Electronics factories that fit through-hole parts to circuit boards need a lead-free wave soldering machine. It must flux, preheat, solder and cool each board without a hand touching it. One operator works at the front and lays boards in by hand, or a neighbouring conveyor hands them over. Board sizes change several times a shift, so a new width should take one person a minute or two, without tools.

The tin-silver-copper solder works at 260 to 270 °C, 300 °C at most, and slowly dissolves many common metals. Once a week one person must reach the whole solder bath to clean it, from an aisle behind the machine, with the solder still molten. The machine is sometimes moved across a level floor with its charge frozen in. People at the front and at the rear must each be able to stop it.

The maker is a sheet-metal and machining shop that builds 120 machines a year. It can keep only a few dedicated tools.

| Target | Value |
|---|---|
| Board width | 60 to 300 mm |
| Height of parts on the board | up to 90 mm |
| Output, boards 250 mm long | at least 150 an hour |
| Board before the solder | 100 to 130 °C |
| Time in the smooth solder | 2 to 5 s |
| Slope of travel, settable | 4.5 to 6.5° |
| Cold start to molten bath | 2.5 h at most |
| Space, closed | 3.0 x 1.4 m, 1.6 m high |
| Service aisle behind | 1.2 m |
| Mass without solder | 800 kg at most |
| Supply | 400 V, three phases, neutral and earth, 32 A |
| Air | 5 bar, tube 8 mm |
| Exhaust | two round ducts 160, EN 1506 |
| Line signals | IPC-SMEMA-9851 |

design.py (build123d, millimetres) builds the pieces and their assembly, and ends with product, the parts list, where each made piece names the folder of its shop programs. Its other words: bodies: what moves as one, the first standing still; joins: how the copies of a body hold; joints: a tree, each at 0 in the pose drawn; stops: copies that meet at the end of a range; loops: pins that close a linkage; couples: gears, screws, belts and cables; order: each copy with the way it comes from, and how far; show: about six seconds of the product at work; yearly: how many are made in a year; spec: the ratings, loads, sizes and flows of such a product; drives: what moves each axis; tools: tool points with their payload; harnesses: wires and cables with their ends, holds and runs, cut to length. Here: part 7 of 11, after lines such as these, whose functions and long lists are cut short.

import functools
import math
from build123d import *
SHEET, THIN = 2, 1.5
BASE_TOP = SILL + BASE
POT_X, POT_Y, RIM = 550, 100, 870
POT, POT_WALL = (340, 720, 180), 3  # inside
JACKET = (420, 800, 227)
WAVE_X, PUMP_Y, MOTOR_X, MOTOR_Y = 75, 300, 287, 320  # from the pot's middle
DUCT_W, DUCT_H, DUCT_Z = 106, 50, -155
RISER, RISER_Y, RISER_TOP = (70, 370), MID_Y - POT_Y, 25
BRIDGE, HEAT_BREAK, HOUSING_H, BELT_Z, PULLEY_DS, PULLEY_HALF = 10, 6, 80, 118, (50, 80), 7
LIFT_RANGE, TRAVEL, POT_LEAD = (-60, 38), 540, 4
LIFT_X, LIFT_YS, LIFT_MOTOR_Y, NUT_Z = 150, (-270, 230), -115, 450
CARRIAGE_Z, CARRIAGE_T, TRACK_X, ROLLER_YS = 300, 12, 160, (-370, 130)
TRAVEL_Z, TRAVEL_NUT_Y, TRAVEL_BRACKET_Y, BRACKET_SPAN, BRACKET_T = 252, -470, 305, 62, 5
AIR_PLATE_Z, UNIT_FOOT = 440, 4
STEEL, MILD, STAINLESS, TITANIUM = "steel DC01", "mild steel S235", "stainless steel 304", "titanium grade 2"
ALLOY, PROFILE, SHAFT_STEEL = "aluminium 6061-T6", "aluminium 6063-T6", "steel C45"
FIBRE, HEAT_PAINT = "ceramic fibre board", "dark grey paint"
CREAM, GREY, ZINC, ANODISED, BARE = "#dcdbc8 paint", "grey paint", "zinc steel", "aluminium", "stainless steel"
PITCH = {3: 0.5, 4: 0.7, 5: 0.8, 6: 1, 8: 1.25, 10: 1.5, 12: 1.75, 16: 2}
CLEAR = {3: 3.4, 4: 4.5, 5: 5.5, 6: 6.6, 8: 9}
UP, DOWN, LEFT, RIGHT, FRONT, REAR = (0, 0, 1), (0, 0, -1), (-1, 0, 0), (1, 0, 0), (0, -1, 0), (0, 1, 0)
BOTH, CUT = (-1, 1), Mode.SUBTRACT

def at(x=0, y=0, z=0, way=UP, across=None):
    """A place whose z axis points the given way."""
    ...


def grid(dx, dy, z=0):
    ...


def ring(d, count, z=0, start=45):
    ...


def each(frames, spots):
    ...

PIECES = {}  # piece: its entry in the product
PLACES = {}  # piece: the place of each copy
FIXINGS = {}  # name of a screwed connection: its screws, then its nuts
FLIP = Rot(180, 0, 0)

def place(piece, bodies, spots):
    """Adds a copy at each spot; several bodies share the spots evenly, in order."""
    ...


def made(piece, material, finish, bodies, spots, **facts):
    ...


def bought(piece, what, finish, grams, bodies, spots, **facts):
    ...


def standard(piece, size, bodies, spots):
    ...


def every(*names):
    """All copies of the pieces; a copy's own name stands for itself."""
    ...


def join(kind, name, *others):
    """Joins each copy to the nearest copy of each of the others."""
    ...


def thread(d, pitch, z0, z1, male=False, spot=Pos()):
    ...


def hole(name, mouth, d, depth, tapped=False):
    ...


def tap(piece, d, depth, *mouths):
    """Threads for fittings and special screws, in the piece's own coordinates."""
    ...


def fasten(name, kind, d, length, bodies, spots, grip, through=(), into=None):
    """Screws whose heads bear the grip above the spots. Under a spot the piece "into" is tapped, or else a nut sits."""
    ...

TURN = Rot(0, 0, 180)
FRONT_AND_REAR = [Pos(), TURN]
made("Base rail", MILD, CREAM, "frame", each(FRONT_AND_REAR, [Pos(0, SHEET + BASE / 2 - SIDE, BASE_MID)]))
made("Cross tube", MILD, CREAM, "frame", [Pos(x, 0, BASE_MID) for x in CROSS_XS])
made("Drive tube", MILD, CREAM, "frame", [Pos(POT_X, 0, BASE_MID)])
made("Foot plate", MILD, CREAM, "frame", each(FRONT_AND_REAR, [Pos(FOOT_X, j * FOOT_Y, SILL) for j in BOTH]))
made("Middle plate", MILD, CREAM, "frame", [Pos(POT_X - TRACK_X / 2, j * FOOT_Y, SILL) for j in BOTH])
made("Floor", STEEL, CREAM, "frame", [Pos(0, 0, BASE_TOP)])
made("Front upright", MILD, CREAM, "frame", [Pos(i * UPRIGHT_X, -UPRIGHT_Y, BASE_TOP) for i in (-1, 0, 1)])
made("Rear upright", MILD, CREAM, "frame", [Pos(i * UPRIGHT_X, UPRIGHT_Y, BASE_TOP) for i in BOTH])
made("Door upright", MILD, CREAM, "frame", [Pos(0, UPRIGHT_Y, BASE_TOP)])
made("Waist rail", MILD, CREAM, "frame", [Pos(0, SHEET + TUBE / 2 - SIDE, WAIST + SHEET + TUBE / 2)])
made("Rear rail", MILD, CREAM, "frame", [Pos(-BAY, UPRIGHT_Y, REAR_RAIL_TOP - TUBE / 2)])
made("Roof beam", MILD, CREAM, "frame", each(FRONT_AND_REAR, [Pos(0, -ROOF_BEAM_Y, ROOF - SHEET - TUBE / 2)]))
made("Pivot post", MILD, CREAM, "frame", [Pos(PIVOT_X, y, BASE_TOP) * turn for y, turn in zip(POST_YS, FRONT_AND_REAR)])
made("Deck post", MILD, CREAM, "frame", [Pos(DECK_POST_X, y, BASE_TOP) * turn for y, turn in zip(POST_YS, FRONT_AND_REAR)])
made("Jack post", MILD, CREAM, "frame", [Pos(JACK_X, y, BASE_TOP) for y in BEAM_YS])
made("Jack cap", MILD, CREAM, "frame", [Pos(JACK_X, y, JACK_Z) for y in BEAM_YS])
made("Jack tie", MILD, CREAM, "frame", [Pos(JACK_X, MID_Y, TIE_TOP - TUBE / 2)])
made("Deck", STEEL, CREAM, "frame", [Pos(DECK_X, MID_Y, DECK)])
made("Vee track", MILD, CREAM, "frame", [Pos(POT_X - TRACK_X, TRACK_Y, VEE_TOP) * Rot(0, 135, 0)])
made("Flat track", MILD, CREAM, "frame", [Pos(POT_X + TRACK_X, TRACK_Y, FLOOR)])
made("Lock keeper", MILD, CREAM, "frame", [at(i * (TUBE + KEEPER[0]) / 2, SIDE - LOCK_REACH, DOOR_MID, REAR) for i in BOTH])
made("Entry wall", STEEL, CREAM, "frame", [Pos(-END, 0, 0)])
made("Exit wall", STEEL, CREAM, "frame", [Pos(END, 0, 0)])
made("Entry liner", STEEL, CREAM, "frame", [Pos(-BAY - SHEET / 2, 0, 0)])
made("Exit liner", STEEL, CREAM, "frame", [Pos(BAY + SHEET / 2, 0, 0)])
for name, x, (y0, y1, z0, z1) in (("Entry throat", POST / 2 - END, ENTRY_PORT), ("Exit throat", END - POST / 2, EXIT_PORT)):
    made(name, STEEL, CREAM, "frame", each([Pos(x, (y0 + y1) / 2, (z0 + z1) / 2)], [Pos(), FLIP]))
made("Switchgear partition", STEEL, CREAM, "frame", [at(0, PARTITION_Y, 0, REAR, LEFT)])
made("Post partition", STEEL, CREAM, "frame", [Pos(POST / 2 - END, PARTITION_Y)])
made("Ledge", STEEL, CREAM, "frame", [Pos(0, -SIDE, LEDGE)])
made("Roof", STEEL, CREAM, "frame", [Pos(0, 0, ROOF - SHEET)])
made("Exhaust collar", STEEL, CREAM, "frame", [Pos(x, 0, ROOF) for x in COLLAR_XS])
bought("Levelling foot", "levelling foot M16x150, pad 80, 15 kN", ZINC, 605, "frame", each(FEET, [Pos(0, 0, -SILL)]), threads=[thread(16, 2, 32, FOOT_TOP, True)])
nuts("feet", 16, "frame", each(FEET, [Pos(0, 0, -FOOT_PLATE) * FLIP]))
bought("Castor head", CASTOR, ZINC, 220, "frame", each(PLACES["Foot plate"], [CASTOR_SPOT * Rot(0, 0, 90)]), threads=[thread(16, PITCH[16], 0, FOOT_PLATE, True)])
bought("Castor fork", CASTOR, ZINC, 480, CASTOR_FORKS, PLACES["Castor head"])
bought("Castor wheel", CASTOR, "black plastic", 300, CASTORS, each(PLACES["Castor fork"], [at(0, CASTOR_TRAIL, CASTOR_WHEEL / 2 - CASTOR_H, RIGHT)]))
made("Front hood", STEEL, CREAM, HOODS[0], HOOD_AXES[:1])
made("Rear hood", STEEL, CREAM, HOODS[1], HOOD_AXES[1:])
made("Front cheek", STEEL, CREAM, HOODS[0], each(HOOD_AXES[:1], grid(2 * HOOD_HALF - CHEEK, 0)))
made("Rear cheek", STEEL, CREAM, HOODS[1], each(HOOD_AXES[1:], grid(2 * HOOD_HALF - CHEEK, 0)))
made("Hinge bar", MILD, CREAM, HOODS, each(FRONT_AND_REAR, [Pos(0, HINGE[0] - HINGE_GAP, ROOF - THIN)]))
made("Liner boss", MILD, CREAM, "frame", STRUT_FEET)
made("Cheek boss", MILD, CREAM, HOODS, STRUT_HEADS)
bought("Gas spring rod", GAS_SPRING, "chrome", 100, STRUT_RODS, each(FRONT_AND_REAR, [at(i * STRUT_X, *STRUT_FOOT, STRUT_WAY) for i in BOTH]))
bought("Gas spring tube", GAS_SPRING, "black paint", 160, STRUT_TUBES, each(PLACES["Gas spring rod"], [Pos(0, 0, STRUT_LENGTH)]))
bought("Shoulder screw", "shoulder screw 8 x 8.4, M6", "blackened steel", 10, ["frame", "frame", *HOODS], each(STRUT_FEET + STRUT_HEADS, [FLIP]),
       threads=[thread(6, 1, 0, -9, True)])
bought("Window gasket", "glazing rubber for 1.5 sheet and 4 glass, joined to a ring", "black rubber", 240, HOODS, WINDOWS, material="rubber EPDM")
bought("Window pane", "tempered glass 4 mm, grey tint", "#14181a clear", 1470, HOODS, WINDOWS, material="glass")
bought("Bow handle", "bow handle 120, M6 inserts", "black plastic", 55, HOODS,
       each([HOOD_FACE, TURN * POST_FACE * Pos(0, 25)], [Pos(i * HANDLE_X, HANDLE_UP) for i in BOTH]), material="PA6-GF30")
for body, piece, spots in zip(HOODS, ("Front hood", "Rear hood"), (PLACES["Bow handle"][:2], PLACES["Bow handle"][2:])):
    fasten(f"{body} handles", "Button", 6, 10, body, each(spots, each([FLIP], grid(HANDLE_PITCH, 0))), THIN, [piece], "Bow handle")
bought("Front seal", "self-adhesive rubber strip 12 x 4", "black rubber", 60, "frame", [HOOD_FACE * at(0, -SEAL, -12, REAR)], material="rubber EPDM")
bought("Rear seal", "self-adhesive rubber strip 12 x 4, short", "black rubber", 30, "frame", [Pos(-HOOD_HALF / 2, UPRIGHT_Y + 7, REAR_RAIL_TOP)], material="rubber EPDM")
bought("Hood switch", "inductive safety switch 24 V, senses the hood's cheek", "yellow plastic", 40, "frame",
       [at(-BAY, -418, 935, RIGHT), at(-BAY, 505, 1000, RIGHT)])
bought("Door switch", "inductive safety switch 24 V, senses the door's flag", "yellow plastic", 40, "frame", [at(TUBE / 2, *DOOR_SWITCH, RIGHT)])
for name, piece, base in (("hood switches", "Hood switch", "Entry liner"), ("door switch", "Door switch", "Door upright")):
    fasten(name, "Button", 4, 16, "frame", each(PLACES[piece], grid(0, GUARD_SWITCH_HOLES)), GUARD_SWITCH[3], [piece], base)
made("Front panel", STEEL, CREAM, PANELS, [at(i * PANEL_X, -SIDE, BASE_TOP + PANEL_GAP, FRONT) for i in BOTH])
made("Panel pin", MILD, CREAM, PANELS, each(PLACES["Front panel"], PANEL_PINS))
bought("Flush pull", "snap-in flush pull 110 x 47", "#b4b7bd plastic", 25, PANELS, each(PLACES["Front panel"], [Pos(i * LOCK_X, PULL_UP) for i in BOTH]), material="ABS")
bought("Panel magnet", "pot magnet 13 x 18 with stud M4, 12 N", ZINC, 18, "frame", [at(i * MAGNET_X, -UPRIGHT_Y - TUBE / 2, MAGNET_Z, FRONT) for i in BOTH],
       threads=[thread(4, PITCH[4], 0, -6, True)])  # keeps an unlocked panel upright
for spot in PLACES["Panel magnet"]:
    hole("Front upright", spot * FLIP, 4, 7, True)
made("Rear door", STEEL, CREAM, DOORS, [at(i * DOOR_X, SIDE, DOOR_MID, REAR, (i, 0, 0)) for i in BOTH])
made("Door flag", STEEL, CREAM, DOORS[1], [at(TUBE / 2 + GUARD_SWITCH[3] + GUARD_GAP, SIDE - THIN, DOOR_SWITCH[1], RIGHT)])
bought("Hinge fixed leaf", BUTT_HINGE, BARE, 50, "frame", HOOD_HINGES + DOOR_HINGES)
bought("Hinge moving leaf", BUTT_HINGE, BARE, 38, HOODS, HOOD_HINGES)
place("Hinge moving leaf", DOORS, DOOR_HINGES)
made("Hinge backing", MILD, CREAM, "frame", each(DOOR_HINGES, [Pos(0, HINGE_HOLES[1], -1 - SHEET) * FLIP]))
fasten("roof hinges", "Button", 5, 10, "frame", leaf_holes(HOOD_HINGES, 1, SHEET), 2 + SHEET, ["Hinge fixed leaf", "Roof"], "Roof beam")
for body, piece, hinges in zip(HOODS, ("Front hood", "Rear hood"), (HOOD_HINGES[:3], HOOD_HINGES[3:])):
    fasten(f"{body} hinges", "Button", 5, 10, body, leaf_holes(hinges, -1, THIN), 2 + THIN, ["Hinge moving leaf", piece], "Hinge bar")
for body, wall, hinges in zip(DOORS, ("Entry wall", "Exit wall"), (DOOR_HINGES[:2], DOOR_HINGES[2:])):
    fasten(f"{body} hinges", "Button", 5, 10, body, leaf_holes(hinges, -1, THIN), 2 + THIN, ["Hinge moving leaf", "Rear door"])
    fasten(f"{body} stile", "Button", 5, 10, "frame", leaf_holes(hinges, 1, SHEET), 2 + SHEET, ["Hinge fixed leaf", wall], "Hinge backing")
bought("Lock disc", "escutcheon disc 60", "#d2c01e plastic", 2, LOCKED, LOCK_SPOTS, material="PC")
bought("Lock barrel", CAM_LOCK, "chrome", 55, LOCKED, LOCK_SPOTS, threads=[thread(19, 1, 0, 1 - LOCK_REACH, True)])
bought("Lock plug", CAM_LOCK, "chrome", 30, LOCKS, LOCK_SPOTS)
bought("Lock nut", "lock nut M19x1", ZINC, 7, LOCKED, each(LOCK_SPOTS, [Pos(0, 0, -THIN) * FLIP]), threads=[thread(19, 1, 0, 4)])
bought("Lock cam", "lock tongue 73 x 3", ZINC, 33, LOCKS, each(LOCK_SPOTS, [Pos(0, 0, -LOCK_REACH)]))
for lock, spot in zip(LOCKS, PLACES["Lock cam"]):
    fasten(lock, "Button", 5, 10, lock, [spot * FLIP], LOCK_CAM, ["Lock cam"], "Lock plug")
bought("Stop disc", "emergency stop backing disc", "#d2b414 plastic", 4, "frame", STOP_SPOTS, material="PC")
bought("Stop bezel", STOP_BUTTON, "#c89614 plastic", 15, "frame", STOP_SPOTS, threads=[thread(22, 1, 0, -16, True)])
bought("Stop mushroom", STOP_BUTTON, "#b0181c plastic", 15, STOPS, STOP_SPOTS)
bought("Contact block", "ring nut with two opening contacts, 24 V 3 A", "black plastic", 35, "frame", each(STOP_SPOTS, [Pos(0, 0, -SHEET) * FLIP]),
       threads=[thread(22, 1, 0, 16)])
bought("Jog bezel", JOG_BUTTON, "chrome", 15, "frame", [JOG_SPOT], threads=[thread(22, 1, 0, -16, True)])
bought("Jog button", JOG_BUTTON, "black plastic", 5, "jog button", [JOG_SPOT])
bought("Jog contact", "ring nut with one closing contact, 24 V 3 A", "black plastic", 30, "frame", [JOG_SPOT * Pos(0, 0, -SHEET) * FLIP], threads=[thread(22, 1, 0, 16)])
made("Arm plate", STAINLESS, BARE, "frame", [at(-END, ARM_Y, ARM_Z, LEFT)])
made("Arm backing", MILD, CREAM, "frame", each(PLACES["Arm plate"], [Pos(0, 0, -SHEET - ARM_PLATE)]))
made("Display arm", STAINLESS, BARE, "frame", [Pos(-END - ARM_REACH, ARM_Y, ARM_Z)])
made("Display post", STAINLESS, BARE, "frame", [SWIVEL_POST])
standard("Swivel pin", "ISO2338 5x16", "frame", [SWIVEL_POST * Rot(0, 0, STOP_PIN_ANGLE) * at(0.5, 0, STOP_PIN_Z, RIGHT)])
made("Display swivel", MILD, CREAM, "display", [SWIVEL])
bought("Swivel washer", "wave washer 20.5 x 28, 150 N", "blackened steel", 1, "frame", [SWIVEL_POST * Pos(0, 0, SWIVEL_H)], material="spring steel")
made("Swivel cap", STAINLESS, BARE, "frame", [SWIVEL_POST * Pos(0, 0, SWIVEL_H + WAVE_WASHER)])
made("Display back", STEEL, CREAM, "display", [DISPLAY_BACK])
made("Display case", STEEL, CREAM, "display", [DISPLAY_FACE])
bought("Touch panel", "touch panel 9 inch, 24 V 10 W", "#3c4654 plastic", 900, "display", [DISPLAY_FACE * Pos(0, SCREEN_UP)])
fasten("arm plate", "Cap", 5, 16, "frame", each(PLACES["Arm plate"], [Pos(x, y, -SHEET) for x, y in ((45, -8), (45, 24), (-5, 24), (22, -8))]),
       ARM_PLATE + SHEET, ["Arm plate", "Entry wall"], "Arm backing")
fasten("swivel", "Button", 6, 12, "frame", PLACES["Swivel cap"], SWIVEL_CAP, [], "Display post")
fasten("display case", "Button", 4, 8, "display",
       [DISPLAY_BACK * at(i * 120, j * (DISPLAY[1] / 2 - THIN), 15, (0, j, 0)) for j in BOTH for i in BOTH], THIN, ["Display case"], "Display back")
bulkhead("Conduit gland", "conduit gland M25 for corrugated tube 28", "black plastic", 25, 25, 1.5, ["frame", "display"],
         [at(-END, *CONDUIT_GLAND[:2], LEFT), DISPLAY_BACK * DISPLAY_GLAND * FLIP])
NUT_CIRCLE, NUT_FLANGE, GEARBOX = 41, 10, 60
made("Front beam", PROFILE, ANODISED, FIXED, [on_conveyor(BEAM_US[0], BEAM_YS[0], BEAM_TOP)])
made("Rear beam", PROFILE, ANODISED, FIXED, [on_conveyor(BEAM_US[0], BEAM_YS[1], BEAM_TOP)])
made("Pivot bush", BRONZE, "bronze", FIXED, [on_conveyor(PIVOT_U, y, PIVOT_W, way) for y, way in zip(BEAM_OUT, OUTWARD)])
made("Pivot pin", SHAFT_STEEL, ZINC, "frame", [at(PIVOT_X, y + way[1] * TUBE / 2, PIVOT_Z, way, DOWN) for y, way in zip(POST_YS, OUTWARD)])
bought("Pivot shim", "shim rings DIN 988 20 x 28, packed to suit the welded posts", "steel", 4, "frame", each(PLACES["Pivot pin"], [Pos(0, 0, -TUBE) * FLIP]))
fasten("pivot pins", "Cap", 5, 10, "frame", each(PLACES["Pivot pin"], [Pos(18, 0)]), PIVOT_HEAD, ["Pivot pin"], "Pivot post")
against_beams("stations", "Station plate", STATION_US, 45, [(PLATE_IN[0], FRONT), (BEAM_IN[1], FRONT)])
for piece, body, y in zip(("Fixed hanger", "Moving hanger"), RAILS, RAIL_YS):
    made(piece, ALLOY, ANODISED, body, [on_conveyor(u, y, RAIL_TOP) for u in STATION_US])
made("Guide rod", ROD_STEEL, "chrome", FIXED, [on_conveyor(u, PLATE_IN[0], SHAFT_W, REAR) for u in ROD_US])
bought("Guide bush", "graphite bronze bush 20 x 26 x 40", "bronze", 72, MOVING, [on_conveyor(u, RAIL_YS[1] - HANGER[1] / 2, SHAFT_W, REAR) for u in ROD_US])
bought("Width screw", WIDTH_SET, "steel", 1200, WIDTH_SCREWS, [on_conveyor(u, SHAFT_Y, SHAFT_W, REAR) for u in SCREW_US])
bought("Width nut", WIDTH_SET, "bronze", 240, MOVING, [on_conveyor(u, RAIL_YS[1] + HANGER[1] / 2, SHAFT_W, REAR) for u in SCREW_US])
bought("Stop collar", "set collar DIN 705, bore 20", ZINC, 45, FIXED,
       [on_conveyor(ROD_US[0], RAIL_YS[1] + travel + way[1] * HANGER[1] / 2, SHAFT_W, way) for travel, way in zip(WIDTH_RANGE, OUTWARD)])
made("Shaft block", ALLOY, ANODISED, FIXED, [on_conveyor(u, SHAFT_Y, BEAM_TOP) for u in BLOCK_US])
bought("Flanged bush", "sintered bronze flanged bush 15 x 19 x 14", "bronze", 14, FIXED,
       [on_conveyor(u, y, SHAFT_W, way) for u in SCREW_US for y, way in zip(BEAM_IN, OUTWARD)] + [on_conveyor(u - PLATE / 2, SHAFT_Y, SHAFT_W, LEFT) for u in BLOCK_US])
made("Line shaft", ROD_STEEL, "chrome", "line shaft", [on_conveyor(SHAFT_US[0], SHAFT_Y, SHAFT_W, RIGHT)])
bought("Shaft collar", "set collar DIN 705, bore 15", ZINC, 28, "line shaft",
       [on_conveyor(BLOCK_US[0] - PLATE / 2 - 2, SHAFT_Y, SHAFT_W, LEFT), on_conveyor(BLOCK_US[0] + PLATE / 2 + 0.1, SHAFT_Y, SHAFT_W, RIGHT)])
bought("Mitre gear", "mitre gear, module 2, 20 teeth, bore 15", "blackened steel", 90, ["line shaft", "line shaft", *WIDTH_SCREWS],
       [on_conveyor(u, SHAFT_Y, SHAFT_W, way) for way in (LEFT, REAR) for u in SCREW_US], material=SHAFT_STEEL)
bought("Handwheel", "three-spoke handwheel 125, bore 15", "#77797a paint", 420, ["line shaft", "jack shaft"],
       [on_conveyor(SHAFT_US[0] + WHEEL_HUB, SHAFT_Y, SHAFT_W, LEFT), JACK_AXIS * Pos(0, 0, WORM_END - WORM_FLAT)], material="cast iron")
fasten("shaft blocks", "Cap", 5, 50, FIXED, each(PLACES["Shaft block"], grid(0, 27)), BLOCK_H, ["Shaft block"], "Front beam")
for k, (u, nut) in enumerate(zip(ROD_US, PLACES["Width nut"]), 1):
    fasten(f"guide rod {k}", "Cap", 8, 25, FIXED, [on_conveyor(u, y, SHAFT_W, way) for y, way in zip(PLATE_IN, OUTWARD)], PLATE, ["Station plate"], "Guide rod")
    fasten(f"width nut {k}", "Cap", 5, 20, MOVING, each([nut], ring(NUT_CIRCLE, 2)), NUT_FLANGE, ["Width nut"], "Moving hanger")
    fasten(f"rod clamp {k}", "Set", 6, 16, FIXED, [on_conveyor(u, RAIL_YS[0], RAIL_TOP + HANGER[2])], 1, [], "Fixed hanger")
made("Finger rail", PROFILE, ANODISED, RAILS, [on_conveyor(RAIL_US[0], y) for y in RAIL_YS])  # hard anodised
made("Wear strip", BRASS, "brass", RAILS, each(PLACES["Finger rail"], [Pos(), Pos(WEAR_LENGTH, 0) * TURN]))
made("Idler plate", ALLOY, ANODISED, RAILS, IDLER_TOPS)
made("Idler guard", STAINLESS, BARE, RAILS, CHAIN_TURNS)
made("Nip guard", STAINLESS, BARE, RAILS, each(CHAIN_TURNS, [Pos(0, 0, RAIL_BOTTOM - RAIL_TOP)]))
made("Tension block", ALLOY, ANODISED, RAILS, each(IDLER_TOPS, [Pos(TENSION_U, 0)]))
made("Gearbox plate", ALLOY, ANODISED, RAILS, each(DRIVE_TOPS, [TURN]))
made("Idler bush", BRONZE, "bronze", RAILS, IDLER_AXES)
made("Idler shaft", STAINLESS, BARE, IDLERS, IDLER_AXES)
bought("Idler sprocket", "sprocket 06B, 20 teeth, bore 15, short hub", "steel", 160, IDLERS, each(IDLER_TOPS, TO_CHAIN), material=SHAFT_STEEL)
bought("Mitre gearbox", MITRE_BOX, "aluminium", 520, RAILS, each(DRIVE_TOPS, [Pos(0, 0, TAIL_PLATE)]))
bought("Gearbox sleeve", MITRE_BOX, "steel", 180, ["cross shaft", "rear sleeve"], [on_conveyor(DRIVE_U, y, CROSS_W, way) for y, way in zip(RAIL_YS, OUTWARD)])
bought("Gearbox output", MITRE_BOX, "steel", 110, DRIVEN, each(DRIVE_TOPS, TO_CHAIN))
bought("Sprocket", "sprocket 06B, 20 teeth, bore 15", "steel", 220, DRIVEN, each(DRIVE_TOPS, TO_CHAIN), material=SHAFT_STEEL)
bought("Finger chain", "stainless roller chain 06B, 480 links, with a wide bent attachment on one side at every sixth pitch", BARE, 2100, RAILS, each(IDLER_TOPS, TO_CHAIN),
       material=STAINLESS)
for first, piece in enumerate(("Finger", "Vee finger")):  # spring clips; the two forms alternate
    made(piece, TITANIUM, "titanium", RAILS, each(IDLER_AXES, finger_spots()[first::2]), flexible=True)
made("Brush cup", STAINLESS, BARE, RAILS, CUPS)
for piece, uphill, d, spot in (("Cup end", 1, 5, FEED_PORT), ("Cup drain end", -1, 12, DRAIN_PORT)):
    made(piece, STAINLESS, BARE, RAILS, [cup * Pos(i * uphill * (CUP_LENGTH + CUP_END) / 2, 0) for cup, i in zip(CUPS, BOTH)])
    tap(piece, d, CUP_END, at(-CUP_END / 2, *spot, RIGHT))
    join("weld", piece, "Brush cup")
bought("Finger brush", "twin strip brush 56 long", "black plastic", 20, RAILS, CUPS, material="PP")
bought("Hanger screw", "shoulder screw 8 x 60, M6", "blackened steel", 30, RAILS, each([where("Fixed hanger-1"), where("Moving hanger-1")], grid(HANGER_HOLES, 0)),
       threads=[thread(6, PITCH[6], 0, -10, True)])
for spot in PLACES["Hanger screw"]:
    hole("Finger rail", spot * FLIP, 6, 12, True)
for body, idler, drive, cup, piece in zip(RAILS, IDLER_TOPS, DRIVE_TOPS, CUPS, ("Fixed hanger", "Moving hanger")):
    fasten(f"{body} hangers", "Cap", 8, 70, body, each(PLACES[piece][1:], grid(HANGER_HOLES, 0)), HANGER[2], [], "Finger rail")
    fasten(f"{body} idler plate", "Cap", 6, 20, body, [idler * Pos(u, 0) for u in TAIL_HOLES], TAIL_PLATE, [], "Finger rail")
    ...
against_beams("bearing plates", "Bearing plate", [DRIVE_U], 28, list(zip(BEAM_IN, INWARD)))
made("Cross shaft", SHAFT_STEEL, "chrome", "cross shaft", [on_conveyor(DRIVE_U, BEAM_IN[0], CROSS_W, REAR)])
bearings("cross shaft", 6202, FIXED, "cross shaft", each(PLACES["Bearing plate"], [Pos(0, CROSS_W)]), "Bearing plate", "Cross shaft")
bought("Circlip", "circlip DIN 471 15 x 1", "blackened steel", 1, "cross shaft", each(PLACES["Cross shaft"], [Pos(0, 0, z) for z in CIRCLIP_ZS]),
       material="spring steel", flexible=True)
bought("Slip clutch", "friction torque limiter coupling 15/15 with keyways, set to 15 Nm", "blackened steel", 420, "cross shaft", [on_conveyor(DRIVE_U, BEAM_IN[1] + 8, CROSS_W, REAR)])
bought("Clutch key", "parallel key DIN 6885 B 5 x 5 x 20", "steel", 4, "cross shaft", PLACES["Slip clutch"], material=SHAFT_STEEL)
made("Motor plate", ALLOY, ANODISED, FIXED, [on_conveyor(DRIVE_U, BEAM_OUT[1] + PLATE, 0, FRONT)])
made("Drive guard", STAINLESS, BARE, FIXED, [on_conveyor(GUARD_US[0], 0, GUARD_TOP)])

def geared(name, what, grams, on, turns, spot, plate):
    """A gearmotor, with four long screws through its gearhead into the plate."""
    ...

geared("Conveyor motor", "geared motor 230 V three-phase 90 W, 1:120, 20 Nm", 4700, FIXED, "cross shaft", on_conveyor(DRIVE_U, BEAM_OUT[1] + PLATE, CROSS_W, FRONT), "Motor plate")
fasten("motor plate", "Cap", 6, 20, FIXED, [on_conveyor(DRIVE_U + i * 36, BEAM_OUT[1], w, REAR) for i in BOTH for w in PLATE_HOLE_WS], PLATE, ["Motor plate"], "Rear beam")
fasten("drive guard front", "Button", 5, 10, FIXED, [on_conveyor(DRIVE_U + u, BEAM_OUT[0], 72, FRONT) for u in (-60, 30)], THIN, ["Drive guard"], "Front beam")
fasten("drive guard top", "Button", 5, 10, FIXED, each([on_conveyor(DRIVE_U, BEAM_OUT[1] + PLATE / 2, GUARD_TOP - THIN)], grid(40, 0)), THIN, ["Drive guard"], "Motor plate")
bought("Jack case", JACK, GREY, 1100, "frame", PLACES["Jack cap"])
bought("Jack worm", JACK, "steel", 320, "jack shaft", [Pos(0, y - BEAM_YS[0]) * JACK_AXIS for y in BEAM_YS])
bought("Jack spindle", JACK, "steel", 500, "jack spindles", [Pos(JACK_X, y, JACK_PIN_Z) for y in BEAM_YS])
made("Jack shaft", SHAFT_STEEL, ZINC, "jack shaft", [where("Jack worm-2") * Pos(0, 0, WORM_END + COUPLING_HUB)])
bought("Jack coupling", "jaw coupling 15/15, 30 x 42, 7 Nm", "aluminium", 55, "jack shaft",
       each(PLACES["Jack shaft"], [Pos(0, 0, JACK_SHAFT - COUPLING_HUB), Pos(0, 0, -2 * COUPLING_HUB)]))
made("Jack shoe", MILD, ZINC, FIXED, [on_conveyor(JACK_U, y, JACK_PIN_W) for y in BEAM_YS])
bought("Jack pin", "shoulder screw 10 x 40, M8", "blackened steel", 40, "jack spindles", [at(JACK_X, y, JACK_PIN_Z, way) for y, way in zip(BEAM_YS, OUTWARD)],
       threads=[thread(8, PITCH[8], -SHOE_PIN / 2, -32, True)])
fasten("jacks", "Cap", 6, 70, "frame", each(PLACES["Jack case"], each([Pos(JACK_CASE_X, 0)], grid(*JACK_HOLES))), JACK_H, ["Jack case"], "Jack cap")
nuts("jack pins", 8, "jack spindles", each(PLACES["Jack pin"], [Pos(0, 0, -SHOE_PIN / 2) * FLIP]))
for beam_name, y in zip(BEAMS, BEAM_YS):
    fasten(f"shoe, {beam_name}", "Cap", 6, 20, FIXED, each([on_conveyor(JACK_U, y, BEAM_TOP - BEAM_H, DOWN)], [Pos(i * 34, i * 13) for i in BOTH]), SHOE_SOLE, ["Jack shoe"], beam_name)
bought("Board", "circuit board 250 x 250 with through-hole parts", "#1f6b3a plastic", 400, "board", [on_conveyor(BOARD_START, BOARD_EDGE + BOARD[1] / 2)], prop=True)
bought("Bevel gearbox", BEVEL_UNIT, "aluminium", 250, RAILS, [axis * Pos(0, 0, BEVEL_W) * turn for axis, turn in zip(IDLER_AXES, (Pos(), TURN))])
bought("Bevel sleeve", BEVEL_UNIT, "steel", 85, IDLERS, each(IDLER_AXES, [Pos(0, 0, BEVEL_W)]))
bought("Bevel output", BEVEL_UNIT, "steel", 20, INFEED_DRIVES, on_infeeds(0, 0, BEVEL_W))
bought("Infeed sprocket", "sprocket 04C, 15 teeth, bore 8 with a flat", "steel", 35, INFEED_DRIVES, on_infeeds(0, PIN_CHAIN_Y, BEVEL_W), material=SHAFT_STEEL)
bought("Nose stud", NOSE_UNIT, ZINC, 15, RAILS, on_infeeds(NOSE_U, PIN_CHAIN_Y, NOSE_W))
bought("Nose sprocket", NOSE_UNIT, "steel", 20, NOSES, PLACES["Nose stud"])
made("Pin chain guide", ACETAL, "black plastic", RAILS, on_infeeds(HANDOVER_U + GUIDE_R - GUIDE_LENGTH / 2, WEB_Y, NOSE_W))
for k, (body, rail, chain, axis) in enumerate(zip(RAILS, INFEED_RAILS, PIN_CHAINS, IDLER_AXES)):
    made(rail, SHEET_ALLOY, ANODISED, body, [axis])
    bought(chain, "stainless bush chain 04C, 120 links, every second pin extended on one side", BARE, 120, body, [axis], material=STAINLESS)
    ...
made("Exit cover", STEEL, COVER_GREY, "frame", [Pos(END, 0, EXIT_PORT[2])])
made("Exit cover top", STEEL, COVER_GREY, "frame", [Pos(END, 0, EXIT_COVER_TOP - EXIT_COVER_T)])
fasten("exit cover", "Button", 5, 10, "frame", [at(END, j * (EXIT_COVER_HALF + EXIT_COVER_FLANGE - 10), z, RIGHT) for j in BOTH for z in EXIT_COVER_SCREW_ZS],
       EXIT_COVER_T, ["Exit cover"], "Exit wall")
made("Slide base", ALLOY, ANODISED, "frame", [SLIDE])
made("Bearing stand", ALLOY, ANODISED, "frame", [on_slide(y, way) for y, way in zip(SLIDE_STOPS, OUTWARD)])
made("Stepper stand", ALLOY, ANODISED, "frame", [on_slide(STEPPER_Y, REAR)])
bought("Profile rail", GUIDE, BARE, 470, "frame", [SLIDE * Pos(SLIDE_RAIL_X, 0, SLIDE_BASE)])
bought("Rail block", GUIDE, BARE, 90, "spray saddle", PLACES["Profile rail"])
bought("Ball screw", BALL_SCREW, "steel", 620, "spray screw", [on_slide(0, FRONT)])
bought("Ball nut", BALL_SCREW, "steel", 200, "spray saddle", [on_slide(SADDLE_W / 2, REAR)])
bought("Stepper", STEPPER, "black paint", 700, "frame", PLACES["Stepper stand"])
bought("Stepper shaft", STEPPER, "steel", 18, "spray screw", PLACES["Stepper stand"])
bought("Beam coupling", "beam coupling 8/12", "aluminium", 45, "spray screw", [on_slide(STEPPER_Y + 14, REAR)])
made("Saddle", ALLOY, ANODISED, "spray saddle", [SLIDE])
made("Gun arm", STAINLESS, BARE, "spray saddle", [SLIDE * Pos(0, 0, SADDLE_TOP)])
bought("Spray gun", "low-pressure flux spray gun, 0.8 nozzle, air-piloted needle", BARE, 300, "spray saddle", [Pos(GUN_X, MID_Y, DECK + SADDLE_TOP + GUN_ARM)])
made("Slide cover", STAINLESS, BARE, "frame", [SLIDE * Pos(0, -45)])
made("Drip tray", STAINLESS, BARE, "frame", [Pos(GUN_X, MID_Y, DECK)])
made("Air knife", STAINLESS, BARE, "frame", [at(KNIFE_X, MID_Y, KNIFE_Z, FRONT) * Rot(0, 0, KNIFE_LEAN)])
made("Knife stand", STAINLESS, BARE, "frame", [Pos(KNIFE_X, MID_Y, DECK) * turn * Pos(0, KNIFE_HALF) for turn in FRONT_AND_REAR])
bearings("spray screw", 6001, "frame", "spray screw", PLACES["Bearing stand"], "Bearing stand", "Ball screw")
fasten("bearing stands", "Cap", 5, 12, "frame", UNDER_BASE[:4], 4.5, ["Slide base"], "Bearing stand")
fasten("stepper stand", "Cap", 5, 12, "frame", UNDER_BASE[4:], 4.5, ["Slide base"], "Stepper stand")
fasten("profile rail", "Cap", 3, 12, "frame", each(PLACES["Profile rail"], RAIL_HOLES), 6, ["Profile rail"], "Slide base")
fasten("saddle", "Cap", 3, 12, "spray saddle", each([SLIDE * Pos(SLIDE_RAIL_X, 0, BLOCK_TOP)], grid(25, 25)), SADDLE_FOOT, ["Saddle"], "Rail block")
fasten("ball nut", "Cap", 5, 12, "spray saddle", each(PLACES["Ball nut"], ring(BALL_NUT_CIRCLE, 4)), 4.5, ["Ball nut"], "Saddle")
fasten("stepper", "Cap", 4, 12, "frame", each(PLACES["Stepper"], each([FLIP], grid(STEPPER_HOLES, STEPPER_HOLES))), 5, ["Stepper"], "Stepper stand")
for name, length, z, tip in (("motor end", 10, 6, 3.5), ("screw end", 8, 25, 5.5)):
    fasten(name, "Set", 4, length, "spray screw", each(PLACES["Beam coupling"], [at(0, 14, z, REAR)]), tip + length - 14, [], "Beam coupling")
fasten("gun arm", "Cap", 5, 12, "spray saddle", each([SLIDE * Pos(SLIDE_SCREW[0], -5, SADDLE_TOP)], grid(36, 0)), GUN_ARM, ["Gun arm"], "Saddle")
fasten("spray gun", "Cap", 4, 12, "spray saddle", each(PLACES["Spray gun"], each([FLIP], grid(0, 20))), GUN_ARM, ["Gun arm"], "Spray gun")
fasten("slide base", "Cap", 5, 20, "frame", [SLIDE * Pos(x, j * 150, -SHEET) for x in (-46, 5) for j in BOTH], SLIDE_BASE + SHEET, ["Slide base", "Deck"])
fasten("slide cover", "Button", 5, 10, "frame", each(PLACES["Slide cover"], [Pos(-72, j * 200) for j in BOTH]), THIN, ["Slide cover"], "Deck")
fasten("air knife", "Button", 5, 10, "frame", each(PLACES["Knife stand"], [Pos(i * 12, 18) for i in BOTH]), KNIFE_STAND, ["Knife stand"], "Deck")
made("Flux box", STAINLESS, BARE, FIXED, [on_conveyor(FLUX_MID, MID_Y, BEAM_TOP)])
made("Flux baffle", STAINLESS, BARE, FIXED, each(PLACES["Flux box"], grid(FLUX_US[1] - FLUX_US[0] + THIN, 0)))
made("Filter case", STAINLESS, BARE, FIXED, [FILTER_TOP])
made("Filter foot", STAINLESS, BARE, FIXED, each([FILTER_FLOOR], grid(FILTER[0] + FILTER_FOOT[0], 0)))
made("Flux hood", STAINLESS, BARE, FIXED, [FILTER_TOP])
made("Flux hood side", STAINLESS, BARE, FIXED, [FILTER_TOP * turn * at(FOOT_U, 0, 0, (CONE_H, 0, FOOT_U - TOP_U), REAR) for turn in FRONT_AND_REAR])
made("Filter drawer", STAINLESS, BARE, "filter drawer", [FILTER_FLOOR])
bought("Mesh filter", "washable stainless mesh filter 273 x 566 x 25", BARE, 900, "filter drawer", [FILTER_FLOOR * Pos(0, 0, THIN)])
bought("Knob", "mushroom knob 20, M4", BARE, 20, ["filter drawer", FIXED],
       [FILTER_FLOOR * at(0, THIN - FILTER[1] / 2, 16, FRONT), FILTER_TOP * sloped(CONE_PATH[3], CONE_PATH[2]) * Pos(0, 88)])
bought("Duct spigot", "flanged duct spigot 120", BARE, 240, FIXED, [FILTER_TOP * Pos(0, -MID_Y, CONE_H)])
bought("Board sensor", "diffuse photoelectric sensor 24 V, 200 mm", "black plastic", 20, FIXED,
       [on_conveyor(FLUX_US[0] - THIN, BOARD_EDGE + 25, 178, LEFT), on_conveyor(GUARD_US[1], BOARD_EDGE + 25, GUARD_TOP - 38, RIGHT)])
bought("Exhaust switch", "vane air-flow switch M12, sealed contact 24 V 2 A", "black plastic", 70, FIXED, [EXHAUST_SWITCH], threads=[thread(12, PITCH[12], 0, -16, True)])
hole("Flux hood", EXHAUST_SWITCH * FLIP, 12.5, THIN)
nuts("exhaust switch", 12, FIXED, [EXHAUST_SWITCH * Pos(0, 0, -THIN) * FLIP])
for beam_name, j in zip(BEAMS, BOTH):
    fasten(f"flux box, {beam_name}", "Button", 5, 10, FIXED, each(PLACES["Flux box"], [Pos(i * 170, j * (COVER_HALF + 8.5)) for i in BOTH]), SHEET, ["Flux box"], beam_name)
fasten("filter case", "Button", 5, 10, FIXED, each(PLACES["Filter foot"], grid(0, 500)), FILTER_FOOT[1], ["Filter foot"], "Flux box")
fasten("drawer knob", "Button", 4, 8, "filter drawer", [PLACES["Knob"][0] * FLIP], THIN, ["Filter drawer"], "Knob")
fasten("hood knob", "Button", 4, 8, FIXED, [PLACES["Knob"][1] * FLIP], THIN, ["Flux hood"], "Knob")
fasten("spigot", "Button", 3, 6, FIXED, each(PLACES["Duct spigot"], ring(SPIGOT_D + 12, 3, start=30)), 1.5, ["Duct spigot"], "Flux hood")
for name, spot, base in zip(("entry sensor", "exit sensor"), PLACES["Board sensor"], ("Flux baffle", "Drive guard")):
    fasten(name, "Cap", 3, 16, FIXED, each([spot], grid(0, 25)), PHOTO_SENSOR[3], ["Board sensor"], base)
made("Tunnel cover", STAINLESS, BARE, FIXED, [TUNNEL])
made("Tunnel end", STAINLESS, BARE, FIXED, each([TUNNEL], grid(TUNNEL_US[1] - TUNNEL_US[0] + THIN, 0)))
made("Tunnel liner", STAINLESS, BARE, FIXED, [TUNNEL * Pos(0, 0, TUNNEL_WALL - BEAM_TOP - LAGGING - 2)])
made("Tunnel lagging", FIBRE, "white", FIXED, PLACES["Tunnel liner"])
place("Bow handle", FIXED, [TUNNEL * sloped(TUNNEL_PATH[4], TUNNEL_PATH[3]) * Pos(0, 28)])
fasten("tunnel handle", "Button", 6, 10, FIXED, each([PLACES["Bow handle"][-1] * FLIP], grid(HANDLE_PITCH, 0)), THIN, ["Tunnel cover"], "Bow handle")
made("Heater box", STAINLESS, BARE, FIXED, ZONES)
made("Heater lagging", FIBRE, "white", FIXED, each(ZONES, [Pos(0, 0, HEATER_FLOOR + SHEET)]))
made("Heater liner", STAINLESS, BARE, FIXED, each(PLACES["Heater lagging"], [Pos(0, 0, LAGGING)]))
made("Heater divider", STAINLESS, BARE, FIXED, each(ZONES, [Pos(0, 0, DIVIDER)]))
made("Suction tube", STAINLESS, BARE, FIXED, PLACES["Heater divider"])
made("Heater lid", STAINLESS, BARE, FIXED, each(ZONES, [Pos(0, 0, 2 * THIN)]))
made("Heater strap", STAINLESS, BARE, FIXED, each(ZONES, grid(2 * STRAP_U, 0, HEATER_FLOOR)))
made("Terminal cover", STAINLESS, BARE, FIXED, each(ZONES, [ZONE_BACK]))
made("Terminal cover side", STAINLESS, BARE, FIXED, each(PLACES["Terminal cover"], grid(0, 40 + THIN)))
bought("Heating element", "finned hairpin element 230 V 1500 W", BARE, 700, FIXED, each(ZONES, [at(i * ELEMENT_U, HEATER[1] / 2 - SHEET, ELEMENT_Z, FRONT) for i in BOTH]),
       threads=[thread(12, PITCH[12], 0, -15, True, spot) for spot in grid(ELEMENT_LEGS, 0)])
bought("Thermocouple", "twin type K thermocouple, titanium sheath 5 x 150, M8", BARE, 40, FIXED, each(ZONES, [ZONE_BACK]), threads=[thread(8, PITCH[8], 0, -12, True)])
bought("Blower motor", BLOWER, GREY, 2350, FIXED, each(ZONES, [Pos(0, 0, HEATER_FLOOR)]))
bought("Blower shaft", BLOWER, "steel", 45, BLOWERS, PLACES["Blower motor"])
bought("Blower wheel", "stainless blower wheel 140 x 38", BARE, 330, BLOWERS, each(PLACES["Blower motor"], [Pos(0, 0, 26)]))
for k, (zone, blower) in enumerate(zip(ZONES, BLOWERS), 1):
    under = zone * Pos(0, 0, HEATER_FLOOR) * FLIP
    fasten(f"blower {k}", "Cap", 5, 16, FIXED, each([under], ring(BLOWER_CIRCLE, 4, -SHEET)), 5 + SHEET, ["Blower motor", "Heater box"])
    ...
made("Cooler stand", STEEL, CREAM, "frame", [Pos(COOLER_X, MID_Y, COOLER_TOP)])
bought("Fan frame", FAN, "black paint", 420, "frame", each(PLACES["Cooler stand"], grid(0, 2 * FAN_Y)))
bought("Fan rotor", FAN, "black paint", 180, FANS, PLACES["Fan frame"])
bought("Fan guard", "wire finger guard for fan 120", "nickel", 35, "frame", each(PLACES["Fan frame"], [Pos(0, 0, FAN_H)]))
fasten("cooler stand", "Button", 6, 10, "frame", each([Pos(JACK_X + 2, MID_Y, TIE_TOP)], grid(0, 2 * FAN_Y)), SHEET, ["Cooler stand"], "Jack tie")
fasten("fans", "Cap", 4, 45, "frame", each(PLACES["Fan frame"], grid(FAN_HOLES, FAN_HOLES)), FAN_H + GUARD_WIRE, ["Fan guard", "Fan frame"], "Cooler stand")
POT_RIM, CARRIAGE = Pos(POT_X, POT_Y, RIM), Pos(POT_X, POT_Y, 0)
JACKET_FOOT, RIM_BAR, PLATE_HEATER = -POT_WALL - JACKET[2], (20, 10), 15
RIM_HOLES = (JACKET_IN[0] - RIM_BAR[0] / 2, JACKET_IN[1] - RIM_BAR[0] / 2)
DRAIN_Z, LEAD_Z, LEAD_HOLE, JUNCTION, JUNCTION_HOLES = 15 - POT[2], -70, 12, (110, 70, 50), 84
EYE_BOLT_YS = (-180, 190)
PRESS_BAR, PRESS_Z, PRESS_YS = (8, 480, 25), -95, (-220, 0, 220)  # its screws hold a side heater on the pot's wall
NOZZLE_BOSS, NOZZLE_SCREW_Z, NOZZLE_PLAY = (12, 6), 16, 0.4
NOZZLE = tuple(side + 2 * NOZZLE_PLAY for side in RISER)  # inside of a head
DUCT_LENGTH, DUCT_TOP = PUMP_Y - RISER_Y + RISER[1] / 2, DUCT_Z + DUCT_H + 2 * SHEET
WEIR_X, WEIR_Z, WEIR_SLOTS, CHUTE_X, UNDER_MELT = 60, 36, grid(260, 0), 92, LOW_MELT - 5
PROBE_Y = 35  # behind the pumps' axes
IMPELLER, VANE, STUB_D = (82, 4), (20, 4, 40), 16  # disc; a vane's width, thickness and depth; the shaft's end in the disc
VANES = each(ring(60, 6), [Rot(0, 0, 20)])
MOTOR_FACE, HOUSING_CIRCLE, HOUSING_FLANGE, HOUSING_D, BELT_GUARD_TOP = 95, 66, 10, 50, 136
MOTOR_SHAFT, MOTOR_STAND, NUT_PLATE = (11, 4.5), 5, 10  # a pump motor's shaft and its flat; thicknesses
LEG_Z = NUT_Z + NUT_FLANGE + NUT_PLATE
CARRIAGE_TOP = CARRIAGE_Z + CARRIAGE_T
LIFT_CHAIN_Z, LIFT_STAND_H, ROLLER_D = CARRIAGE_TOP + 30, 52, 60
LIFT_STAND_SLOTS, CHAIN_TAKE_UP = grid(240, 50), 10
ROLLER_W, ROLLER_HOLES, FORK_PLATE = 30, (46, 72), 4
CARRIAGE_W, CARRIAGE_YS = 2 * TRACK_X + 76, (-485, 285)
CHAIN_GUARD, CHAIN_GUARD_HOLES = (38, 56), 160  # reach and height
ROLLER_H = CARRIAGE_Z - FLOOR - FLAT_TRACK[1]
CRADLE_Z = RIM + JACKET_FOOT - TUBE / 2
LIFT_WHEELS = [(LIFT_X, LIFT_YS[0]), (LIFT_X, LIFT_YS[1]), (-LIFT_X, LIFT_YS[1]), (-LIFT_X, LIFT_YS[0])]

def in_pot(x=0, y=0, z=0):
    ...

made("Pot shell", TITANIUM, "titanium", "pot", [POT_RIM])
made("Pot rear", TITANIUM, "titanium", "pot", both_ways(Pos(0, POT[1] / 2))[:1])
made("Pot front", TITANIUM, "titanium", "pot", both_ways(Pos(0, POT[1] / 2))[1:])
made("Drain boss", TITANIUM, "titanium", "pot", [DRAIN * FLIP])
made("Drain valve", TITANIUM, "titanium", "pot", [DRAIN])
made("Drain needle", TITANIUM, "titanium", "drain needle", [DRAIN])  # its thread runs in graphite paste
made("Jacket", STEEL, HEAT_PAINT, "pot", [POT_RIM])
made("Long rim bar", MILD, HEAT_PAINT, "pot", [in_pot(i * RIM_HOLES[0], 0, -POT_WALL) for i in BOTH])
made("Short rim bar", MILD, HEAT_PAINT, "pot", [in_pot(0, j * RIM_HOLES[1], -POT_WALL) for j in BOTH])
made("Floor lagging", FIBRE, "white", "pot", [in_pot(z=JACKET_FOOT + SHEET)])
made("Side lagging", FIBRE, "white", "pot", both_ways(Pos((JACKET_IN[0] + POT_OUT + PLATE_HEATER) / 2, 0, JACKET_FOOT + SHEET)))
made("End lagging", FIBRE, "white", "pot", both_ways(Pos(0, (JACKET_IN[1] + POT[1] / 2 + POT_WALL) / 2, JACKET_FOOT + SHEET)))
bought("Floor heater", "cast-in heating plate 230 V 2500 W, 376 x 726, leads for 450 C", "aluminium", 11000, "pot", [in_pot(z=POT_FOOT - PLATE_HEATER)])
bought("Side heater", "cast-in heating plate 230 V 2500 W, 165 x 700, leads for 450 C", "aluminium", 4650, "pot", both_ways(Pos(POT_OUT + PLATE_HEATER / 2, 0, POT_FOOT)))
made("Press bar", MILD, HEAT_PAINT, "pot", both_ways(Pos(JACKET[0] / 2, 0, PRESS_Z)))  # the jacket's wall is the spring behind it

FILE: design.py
PRESS_SCREWS = each(PLACES["Press bar"], [at(PRESS_BAR[0], y, 0, RIGHT) for y in PRESS_YS])
FIXINGS["side heaters"] = standard("Set screw M8x30", "ISO4026 M8x30", "pot", PRESS_SCREWS)
for mouth in each(PRESS_SCREWS, [FLIP]):
    hole("Press bar", mouth, 8, PRESS_BAR[0], True)
    for name in ("Jacket", "Side lagging"):
        hole(name, mouth, 10, 30)
fasten("pot rim", "Button", 6, 12, "pot", [in_pot(i * RIM_HOLES[0], y, -POT_WALL) for i in BOTH for y in (-350, -55)], POT_WALL, ["Pot shell"], "Long rim bar")
for spot in [in_pot(i * RIM_HOLES[0], y) * FLIP for i in BOTH for y in EYE_BOLT_YS]:  # the empty pot is lifted by eye bolts M8
    hole("Pot shell", spot, CLEAR[8], POT_WALL)
    hole("Long rim bar", spot * Pos(0, 0, POT_WALL), 8, RIM_BAR[1], True)
bought("Pot junction box", "die-cast junction box with ceramic terminals 400 V 25 A, earth stud and four glands", GREY, 480, "pot", [POT_RIM * at(0, JACKET[1] / 2, LEAD_Z, REAR, LEFT)])
fasten("junction box", "Button", 4, 8, "pot", each(PLACES["Pot junction box"], grid(0, JUNCTION_HOLES)), UNIT_FOOT, ["Pot junction box"], "Jacket")

# Ducts and nozzles
WAVES = [in_pot(i * WAVE_X, RISER_Y) for i in BOTH]
DUCTS = [in_pot(i * WAVE_X, PUMP_Y) * Rot(0, 0, -90) for i in BOTH]
for piece, spots in (
    ("Duct floor", [Pos(0, 0, DUCT_Z)]), ("Duct wall", [Pos(0, 0, DUCT_Z + SHEET)]), ("Duct end", [Pos(DUCT_LENGTH, 0, DUCT_Z + SHEET)]),
    ("Duct roof", [Pos(0, 0, DUCT_TOP - SHEET)]), ("Pump post", [Pos(58, j * 38, DUCT_TOP) for j in BOTH]), ("Dross sleeve", [Pos(0, 0, DUCT_TOP)]),
):
    made(piece, TITANIUM, "titanium", "pot", each(DUCTS, spots))
for piece, spots in (
    ("Riser half", each(WAVES, each([Pos(0, 0, DUCT_TOP)], FRONT_AND_REAR))), ("Flow baffle", each(WAVES, [Pos(0, 0, -10)])),
    ("Duct hanger", each(WAVES, [Pos(0, -RISER[1] / 2)])), ("Chip nozzle", WAVES[:1]), ("Chip cheek", each(WAVES[:1], grid(0, NOZZLE[1] + SHEET))),
    ("Wave apron", WAVES[1:]), ("Wave tray", WAVES[1:]), ("Return chute", WAVES[1:]), ("Main cheek", each(WAVES[1:], grid(0, NOZZLE[1] + SHEET))),
    ("Weir", each(WAVES[1:], [at(WEIR_X, 0, WEIR_Z, RIGHT)])),
):
    made(piece, TITANIUM, "titanium", "pot", spots)
for name, *others in (
    ("Duct wall", "Duct floor", "Duct roof", "Duct end"), ("Pump post", "Duct roof"), ("Dross sleeve", "Duct roof"),
    ("Riser half", "Duct roof", "Flow baffle"), ("Riser half-1", "Riser half-2", "Duct hanger"), ("Riser half-3", "Riser half-4", "Duct hanger"),
    ("Chip cheek", "Chip nozzle"), ("Main cheek", "Wave apron", "Wave tray", "Return chute"),
):
    join("weld", name, *others)
fasten("duct hangers", "Button", 6, 12, "pot", [in_pot(i * WAVE_X, -RIM_HOLES[1], -POT_WALL) for i in BOTH], 2 * POT_WALL, ["Duct hanger", "Pot front"], "Short rim bar")
RISER_BOSSES = each(PLACES["Riser half"], [at(0, -NOZZLE[1] / 2, NOZZLE_SCREW_Z - DUCT_TOP, FRONT)])
WEIR_BOSSES = each(PLACES["Weir"], each(WEIR_SLOTS, [Pos(0, 0, -SHEET)]))
made("Nozzle boss", TITANIUM, "titanium", "pot", each(RISER_BOSSES + WEIR_BOSSES, [FLIP]))
for k, (half, spot) in enumerate(zip(every("Riser half"), RISER_BOSSES)):
    join("weld", half, f"Nozzle boss-{k + 1}")
    hole(half, spot * FLIP, *NOZZLE_BOSS)
    fasten(half, "Button", 5, 12, "pot", [spot], SHEET, [], "Nozzle boss")
join("weld", "Wave tray", *every("Nozzle boss")[len(RISER_BOSSES) :])
fasten("weir", "Button", 5, 12, "pot", WEIR_BOSSES, 2 * SHEET, ["Wave tray"], "Nozzle boss")
PIECES["Button screw M5x12"].update(material=TITANIUM, finish="titanium")  # they stand in the solder

# Pumps
PUMPS, PUMP_MOTORS, PUMP_MOTOR = ["chip pump", "main pump"], ["chip pump motor", "main pump motor"], "motor IEC 63 B14, 230 V three-phase 250 W, 1400 rpm"
PUMP_AXES, MOTOR_AXES = ([in_pot(i * x, y) for i in BOTH] for x, y in ((WAVE_X, PUMP_Y), (MOTOR_X, MOTOR_Y)))
STAND_SLOTS = [Pos(-115, j * 35) for j in BOTH]
made("Pump bridge", MILD, HEAT_PAINT, "pot", [in_pot(0, PUMP_Y)])
made("Guard pillar", MILD, HEAT_PAINT, "pot", [in_pot(i * 128, PUMP_Y + 65, BRIDGE) for i in BOTH])
made("Belt guard", STAINLESS, BARE, "pot", [in_pot(0, PUMP_Y + 14, BELT_GUARD_TOP)])
made("Pump shaft", TITANIUM, "titanium", PUMPS, PUMP_AXES)
made("Impeller", TITANIUM, "titanium", PUMPS, each(PUMP_AXES, [Pos(0, 0, DUCT_TOP)]))
made("Impeller vane", TITANIUM, "titanium", PUMPS, each(PLACES["Impeller"], each([Pos(0, 0, -IMPELLER[1])], VANES)))
made("Pump pulley", ALLOY, ANODISED, PUMPS, each(PUMP_AXES, [Pos(0, 0, BELT_Z)]))
made("Motor pulley", ALLOY, ANODISED, PUMP_MOTORS, each(MOTOR_AXES, [Pos(0, 0, BELT_Z)]))
made("Motor stand", MILD, HEAT_PAINT, "pot", [axis * Pos(0, 0, MOTOR_FACE) * turn for axis, turn in zip(MOTOR_AXES, (TURN, Pos()))])
bought("Pump motor", PUMP_MOTOR, "#4b6a86 paint", 4650, "pot", each(MOTOR_AXES, [Pos(0, 0, MOTOR_FACE)]))
bought("Pump motor shaft", PUMP_MOTOR, "steel", 30, PUMP_MOTORS, PLACES["Pump motor"])
bought("Pump belt", "heat-resistant V-belt Z 630", "black rubber", 40, "pot",
       [axis * at(0, 0, BELT_Z, UP, (i * (MOTOR_X - WAVE_X), MOTOR_Y - PUMP_Y, 0)) for axis, i in zip(PUMP_AXES, BOTH)], material="rubber EPDM")
bought("Heat break", "mica laminate flange insulator 84 x 30 x 6, 500 C", "#b9ad8f plastic", 60, "pot", each(PUMP_AXES, [Pos(0, 0, BRIDGE)]))
place("Thermocouple", "pot", [in_pot(0, PUMP_Y, BRIDGE)])
tap("Pump bridge", 8, BRIDGE, Pos(), Pos(0, PROBE_Y))  # thermocouple and level probe
join("weld", "Impeller", "Pump shaft")
join("weld", "Impeller vane", "Impeller")
join("weld", "Guard pillar", "Pump bridge")
fasten("bridge sides", "Cap", 6, 20, "pot", [in_pot(i * RIM_HOLES[0], 222, -POT_WALL) for i in BOTH], BRIDGE + POT_WALL, ["Pump bridge", "Pot shell"], "Long rim bar")
fasten("bridge rear", "Cap", 6, 20, "pot", [in_pot(i * WAVE_X, RIM_HOLES[1], -POT_WALL) for i in BOTH], BRIDGE + POT_WALL, ["Pump bridge", "Pot rear"], "Short rim bar")
fasten("pump posts", "Cap", 6, 20, "pot", each(PLACES["Pump post"], [Pos(0, 0, -DUCT_TOP)]), BRIDGE, ["Pump bridge"], "Pump post")
fasten("motor stands", "Cap", 8, 12, "pot", each(PLACES["Motor stand"], each(STAND_SLOTS, [Pos(0, 0, BRIDGE - MOTOR_FACE)])), MOTOR_STAND, [], "Pump bridge")
fasten("pump motors", "Cap", 5, 12, "pot", each(PLACES["Pump motor"], ring(75, 4)), MOTOR_STAND, ["Motor stand"], "Pump motor")
fasten("belt guard", "Button", 6, 10, "pot", each(PLACES["Guard pillar"], [Pos(0, 0, BELT_GUARD_TOP - THIN - BRIDGE)]), THIN, ["Belt guard"], "Guard pillar")

# Lift
LIFT_SCREWS, LIFT_SET = [f"lift screw {k}" for k in (1, 2, 3, 4)], "lead screw Tr20x4 x 306, end machined, with bronze flange nut and stop rings"
LEGS = [CARRIAGE * Pos(x, y) for x, y in LIFT_WHEELS]
INVERT = Rot(0, 180, 0)
made("Cradle rail", MILD, HEAT_PAINT, "pot", each([CARRIAGE], grid(2 * LIFT_X, 0, CRADLE_Z)))
made("Cradle tie", MILD, HEAT_PAINT, "pot", [CARRIAGE * Pos(0, y, CRADLE_Z) for y in LIFT_YS])
made("Cradle leg", MILD, HEAT_PAINT, "pot", each(LEGS, [Pos(0, 0, LEG_Z)]))
made("Nut plate", MILD, HEAT_PAINT, "pot", each(LEGS, [Pos(0, 0, NUT_Z + NUT_FLANGE)]))
bought("Lift screw", LIFT_SET, "steel", 540, LIFT_SCREWS, each(LEGS, [Pos(0, 0, LIFT_CHAIN_Z)]), threads=[thread(12, PITCH[12], -HOUSING_H - 19.5, -HOUSING_H - 36, True)])
bought("Lift nut", LIFT_SET, "bronze", 240, "pot", each(PLACES["Nut plate"], [FLIP]))
made("Carriage plate", MILD, HEAT_PAINT, "carriage", [CARRIAGE * Pos(0, 0, CARRIAGE_Z)])
made("Lift motor stand", MILD, HEAT_PAINT, "carriage", [CARRIAGE * Pos(0, LIFT_MOTOR_Y, CARRIAGE_TOP)])
geared("Lift motor", "reversible geared motor with brake 230 V 60 W, 1:50, 17 Nm", 4200, "carriage", "lift motor", PLACES["Lift motor stand"][0] * Pos(0, 0, LIFT_STAND_H) * INVERT, "Lift motor stand")
place("Sprocket", LIFT_SCREWS, each(PLACES["Lift screw"], [INVERT]))
place("Sprocket", "lift motor", [CARRIAGE * Pos(0, LIFT_MOTOR_Y, LIFT_CHAIN_Z)])
bought("Lift chain", "roller chain 06B, 214 links", "steel", 800, "carriage", [CARRIAGE * Pos(0, 0, LIFT_CHAIN_Z)])
for name, *others in (("Cradle tie", "Jacket"), ("Cradle rail", "Jacket", *every("Cradle tie")), ("Cradle leg", "Cradle tie", "Nut plate")):
    join("weld", name, *others)
fasten("lift nuts", "Cap", 5, 20, "pot", each(PLACES["Lift nut"], ring(NUT_CIRCLE, 2)), NUT_FLANGE, ["Lift nut"], "Nut plate")
fasten("lift motor stand", "Cap", 6, 16, "carriage", each(PLACES["Lift motor stand"], LIFT_STAND_SLOTS), MOTOR_STAND, [], "Carriage plate")
made("Chain guard", STAINLESS, BARE, "carriage", [CARRIAGE * Pos(0, CARRIAGE_YS[1], CARRIAGE_Z)])
fasten("chain guard", "Button", 5, 10, "carriage", each(PLACES["Chain guard"], [at(i * CHAIN_GUARD_HOLES / 2, 0, CARRIAGE_T / 2, REAR) for i in BOTH]),
       THIN, ["Chain guard"], "Carriage plate")
made("Sprocket cover", STAINLESS, BARE, "carriage", [CARRIAGE * Pos(0, LIFT_YS[0], CARRIAGE_Z + CHAIN_GUARD[1])])
fasten("sprocket cover", "Button", 5, 10, "carriage", [CARRIAGE * at(i * CARRIAGE_W / 2, LIFT_YS[0] + 70, CARRIAGE_Z + CARRIAGE_T / 2, (i, 0, 0)) for i in BOTH],
       THIN, ["Sprocket cover"], "Carriage plate")
standard("Self locking nut", "ISO7040 M12", LIFT_SCREWS, each(PLACES["Lift screw"], [Pos(0, 0, -HOUSING_H - 20) * FLIP]))

# Travel
ROLLERS, ROLLER = [f"roller {k}" for k in (1, 2, 3, 4)], "rigid castor with steel V-groove wheel 60, 300 kg"
TRAVEL_SET = "lead screw Tr20x4 x 724, end machined, with bronze flange nut"
TRAVEL_AXIS, TRAVEL_NUT = (at(POT_X, y, TRAVEL_Z, FRONT) for y in (TRAVEL_BRACKET_Y, POT_Y + TRAVEL_NUT_Y))
bought("Roller fork", ROLLER, ZINC, 400, "carriage", [CARRIAGE * Pos(i * TRACK_X, y, CARRIAGE_Z) for i in BOTH for y in ROLLER_YS])
bought("Roller wheel", ROLLER, "steel", 520, ROLLERS, each(PLACES["Roller fork"], [at(0, 0, ROLLER_D / 2 - ROLLER_H, RIGHT)]))
made("Travel bracket", MILD, HEAT_PAINT, "frame", [Pos(POT_X, TRAVEL_BRACKET_Y, TRAVEL_Z)])
made("Travel motor plate", MILD, HEAT_PAINT, "frame", each(PLACES["Travel bracket"], [Pos(0, BRACKET_SPAN)]))
join("weld", "Travel motor plate", "Travel bracket")
bought("Travel screw", TRAVEL_SET, "steel", 920, "travel screw", [TRAVEL_AXIS])
bought("Travel nut", TRAVEL_SET, "bronze", 240, "carriage", [TRAVEL_NUT])
made("Nut bracket", ALLOY, ANODISED, "carriage", [TRAVEL_NUT])
made("Travel coupling", SHAFT_STEEL, ZINC, "travel screw", [TRAVEL_AXIS * INVERT])
place("Stop collar", "travel screw", [TRAVEL_NUT * Pos(0, 0, z) for z in (10, -TRAVEL - 42)])
geared("Travel motor", "reversible geared motor 230 V 60 W, 1:9, 3.3 Nm", 3700, "frame", "travel screw", TRAVEL_AXIS * Pos(0, 0, -BRACKET_SPAN), "Travel motor plate")
fasten("rollers", "Cap", 8, 12, "carriage", each(PLACES["Roller fork"], each([FLIP], grid(*ROLLER_HOLES))), FORK_PLATE, ["Roller fork"], "Carriage plate")
fasten("travel bracket", "Cap", 6, 16, "frame", each([Pos(POT_X, TRAVEL_BRACKET_Y + 31, BASE_TOP)], grid(24, 0)), 5 + THIN, ["Travel bracket", "Floor"], "Drive tube")
fasten("travel nut", "Cap", 5, 20, "carriage", each([TRAVEL_NUT], ring(NUT_CIRCLE, 2)), NUT_FLANGE, ["Travel nut"], "Nut bracket")
fasten("nut bracket", "Cap", 8, 25, "carriage", each([CARRIAGE * Pos(0, TRAVEL_NUT_Y + 10, CARRIAGE_Z)], grid(50, 0)), CARRIAGE_T, ["Carriage plate"], "Nut bracket")
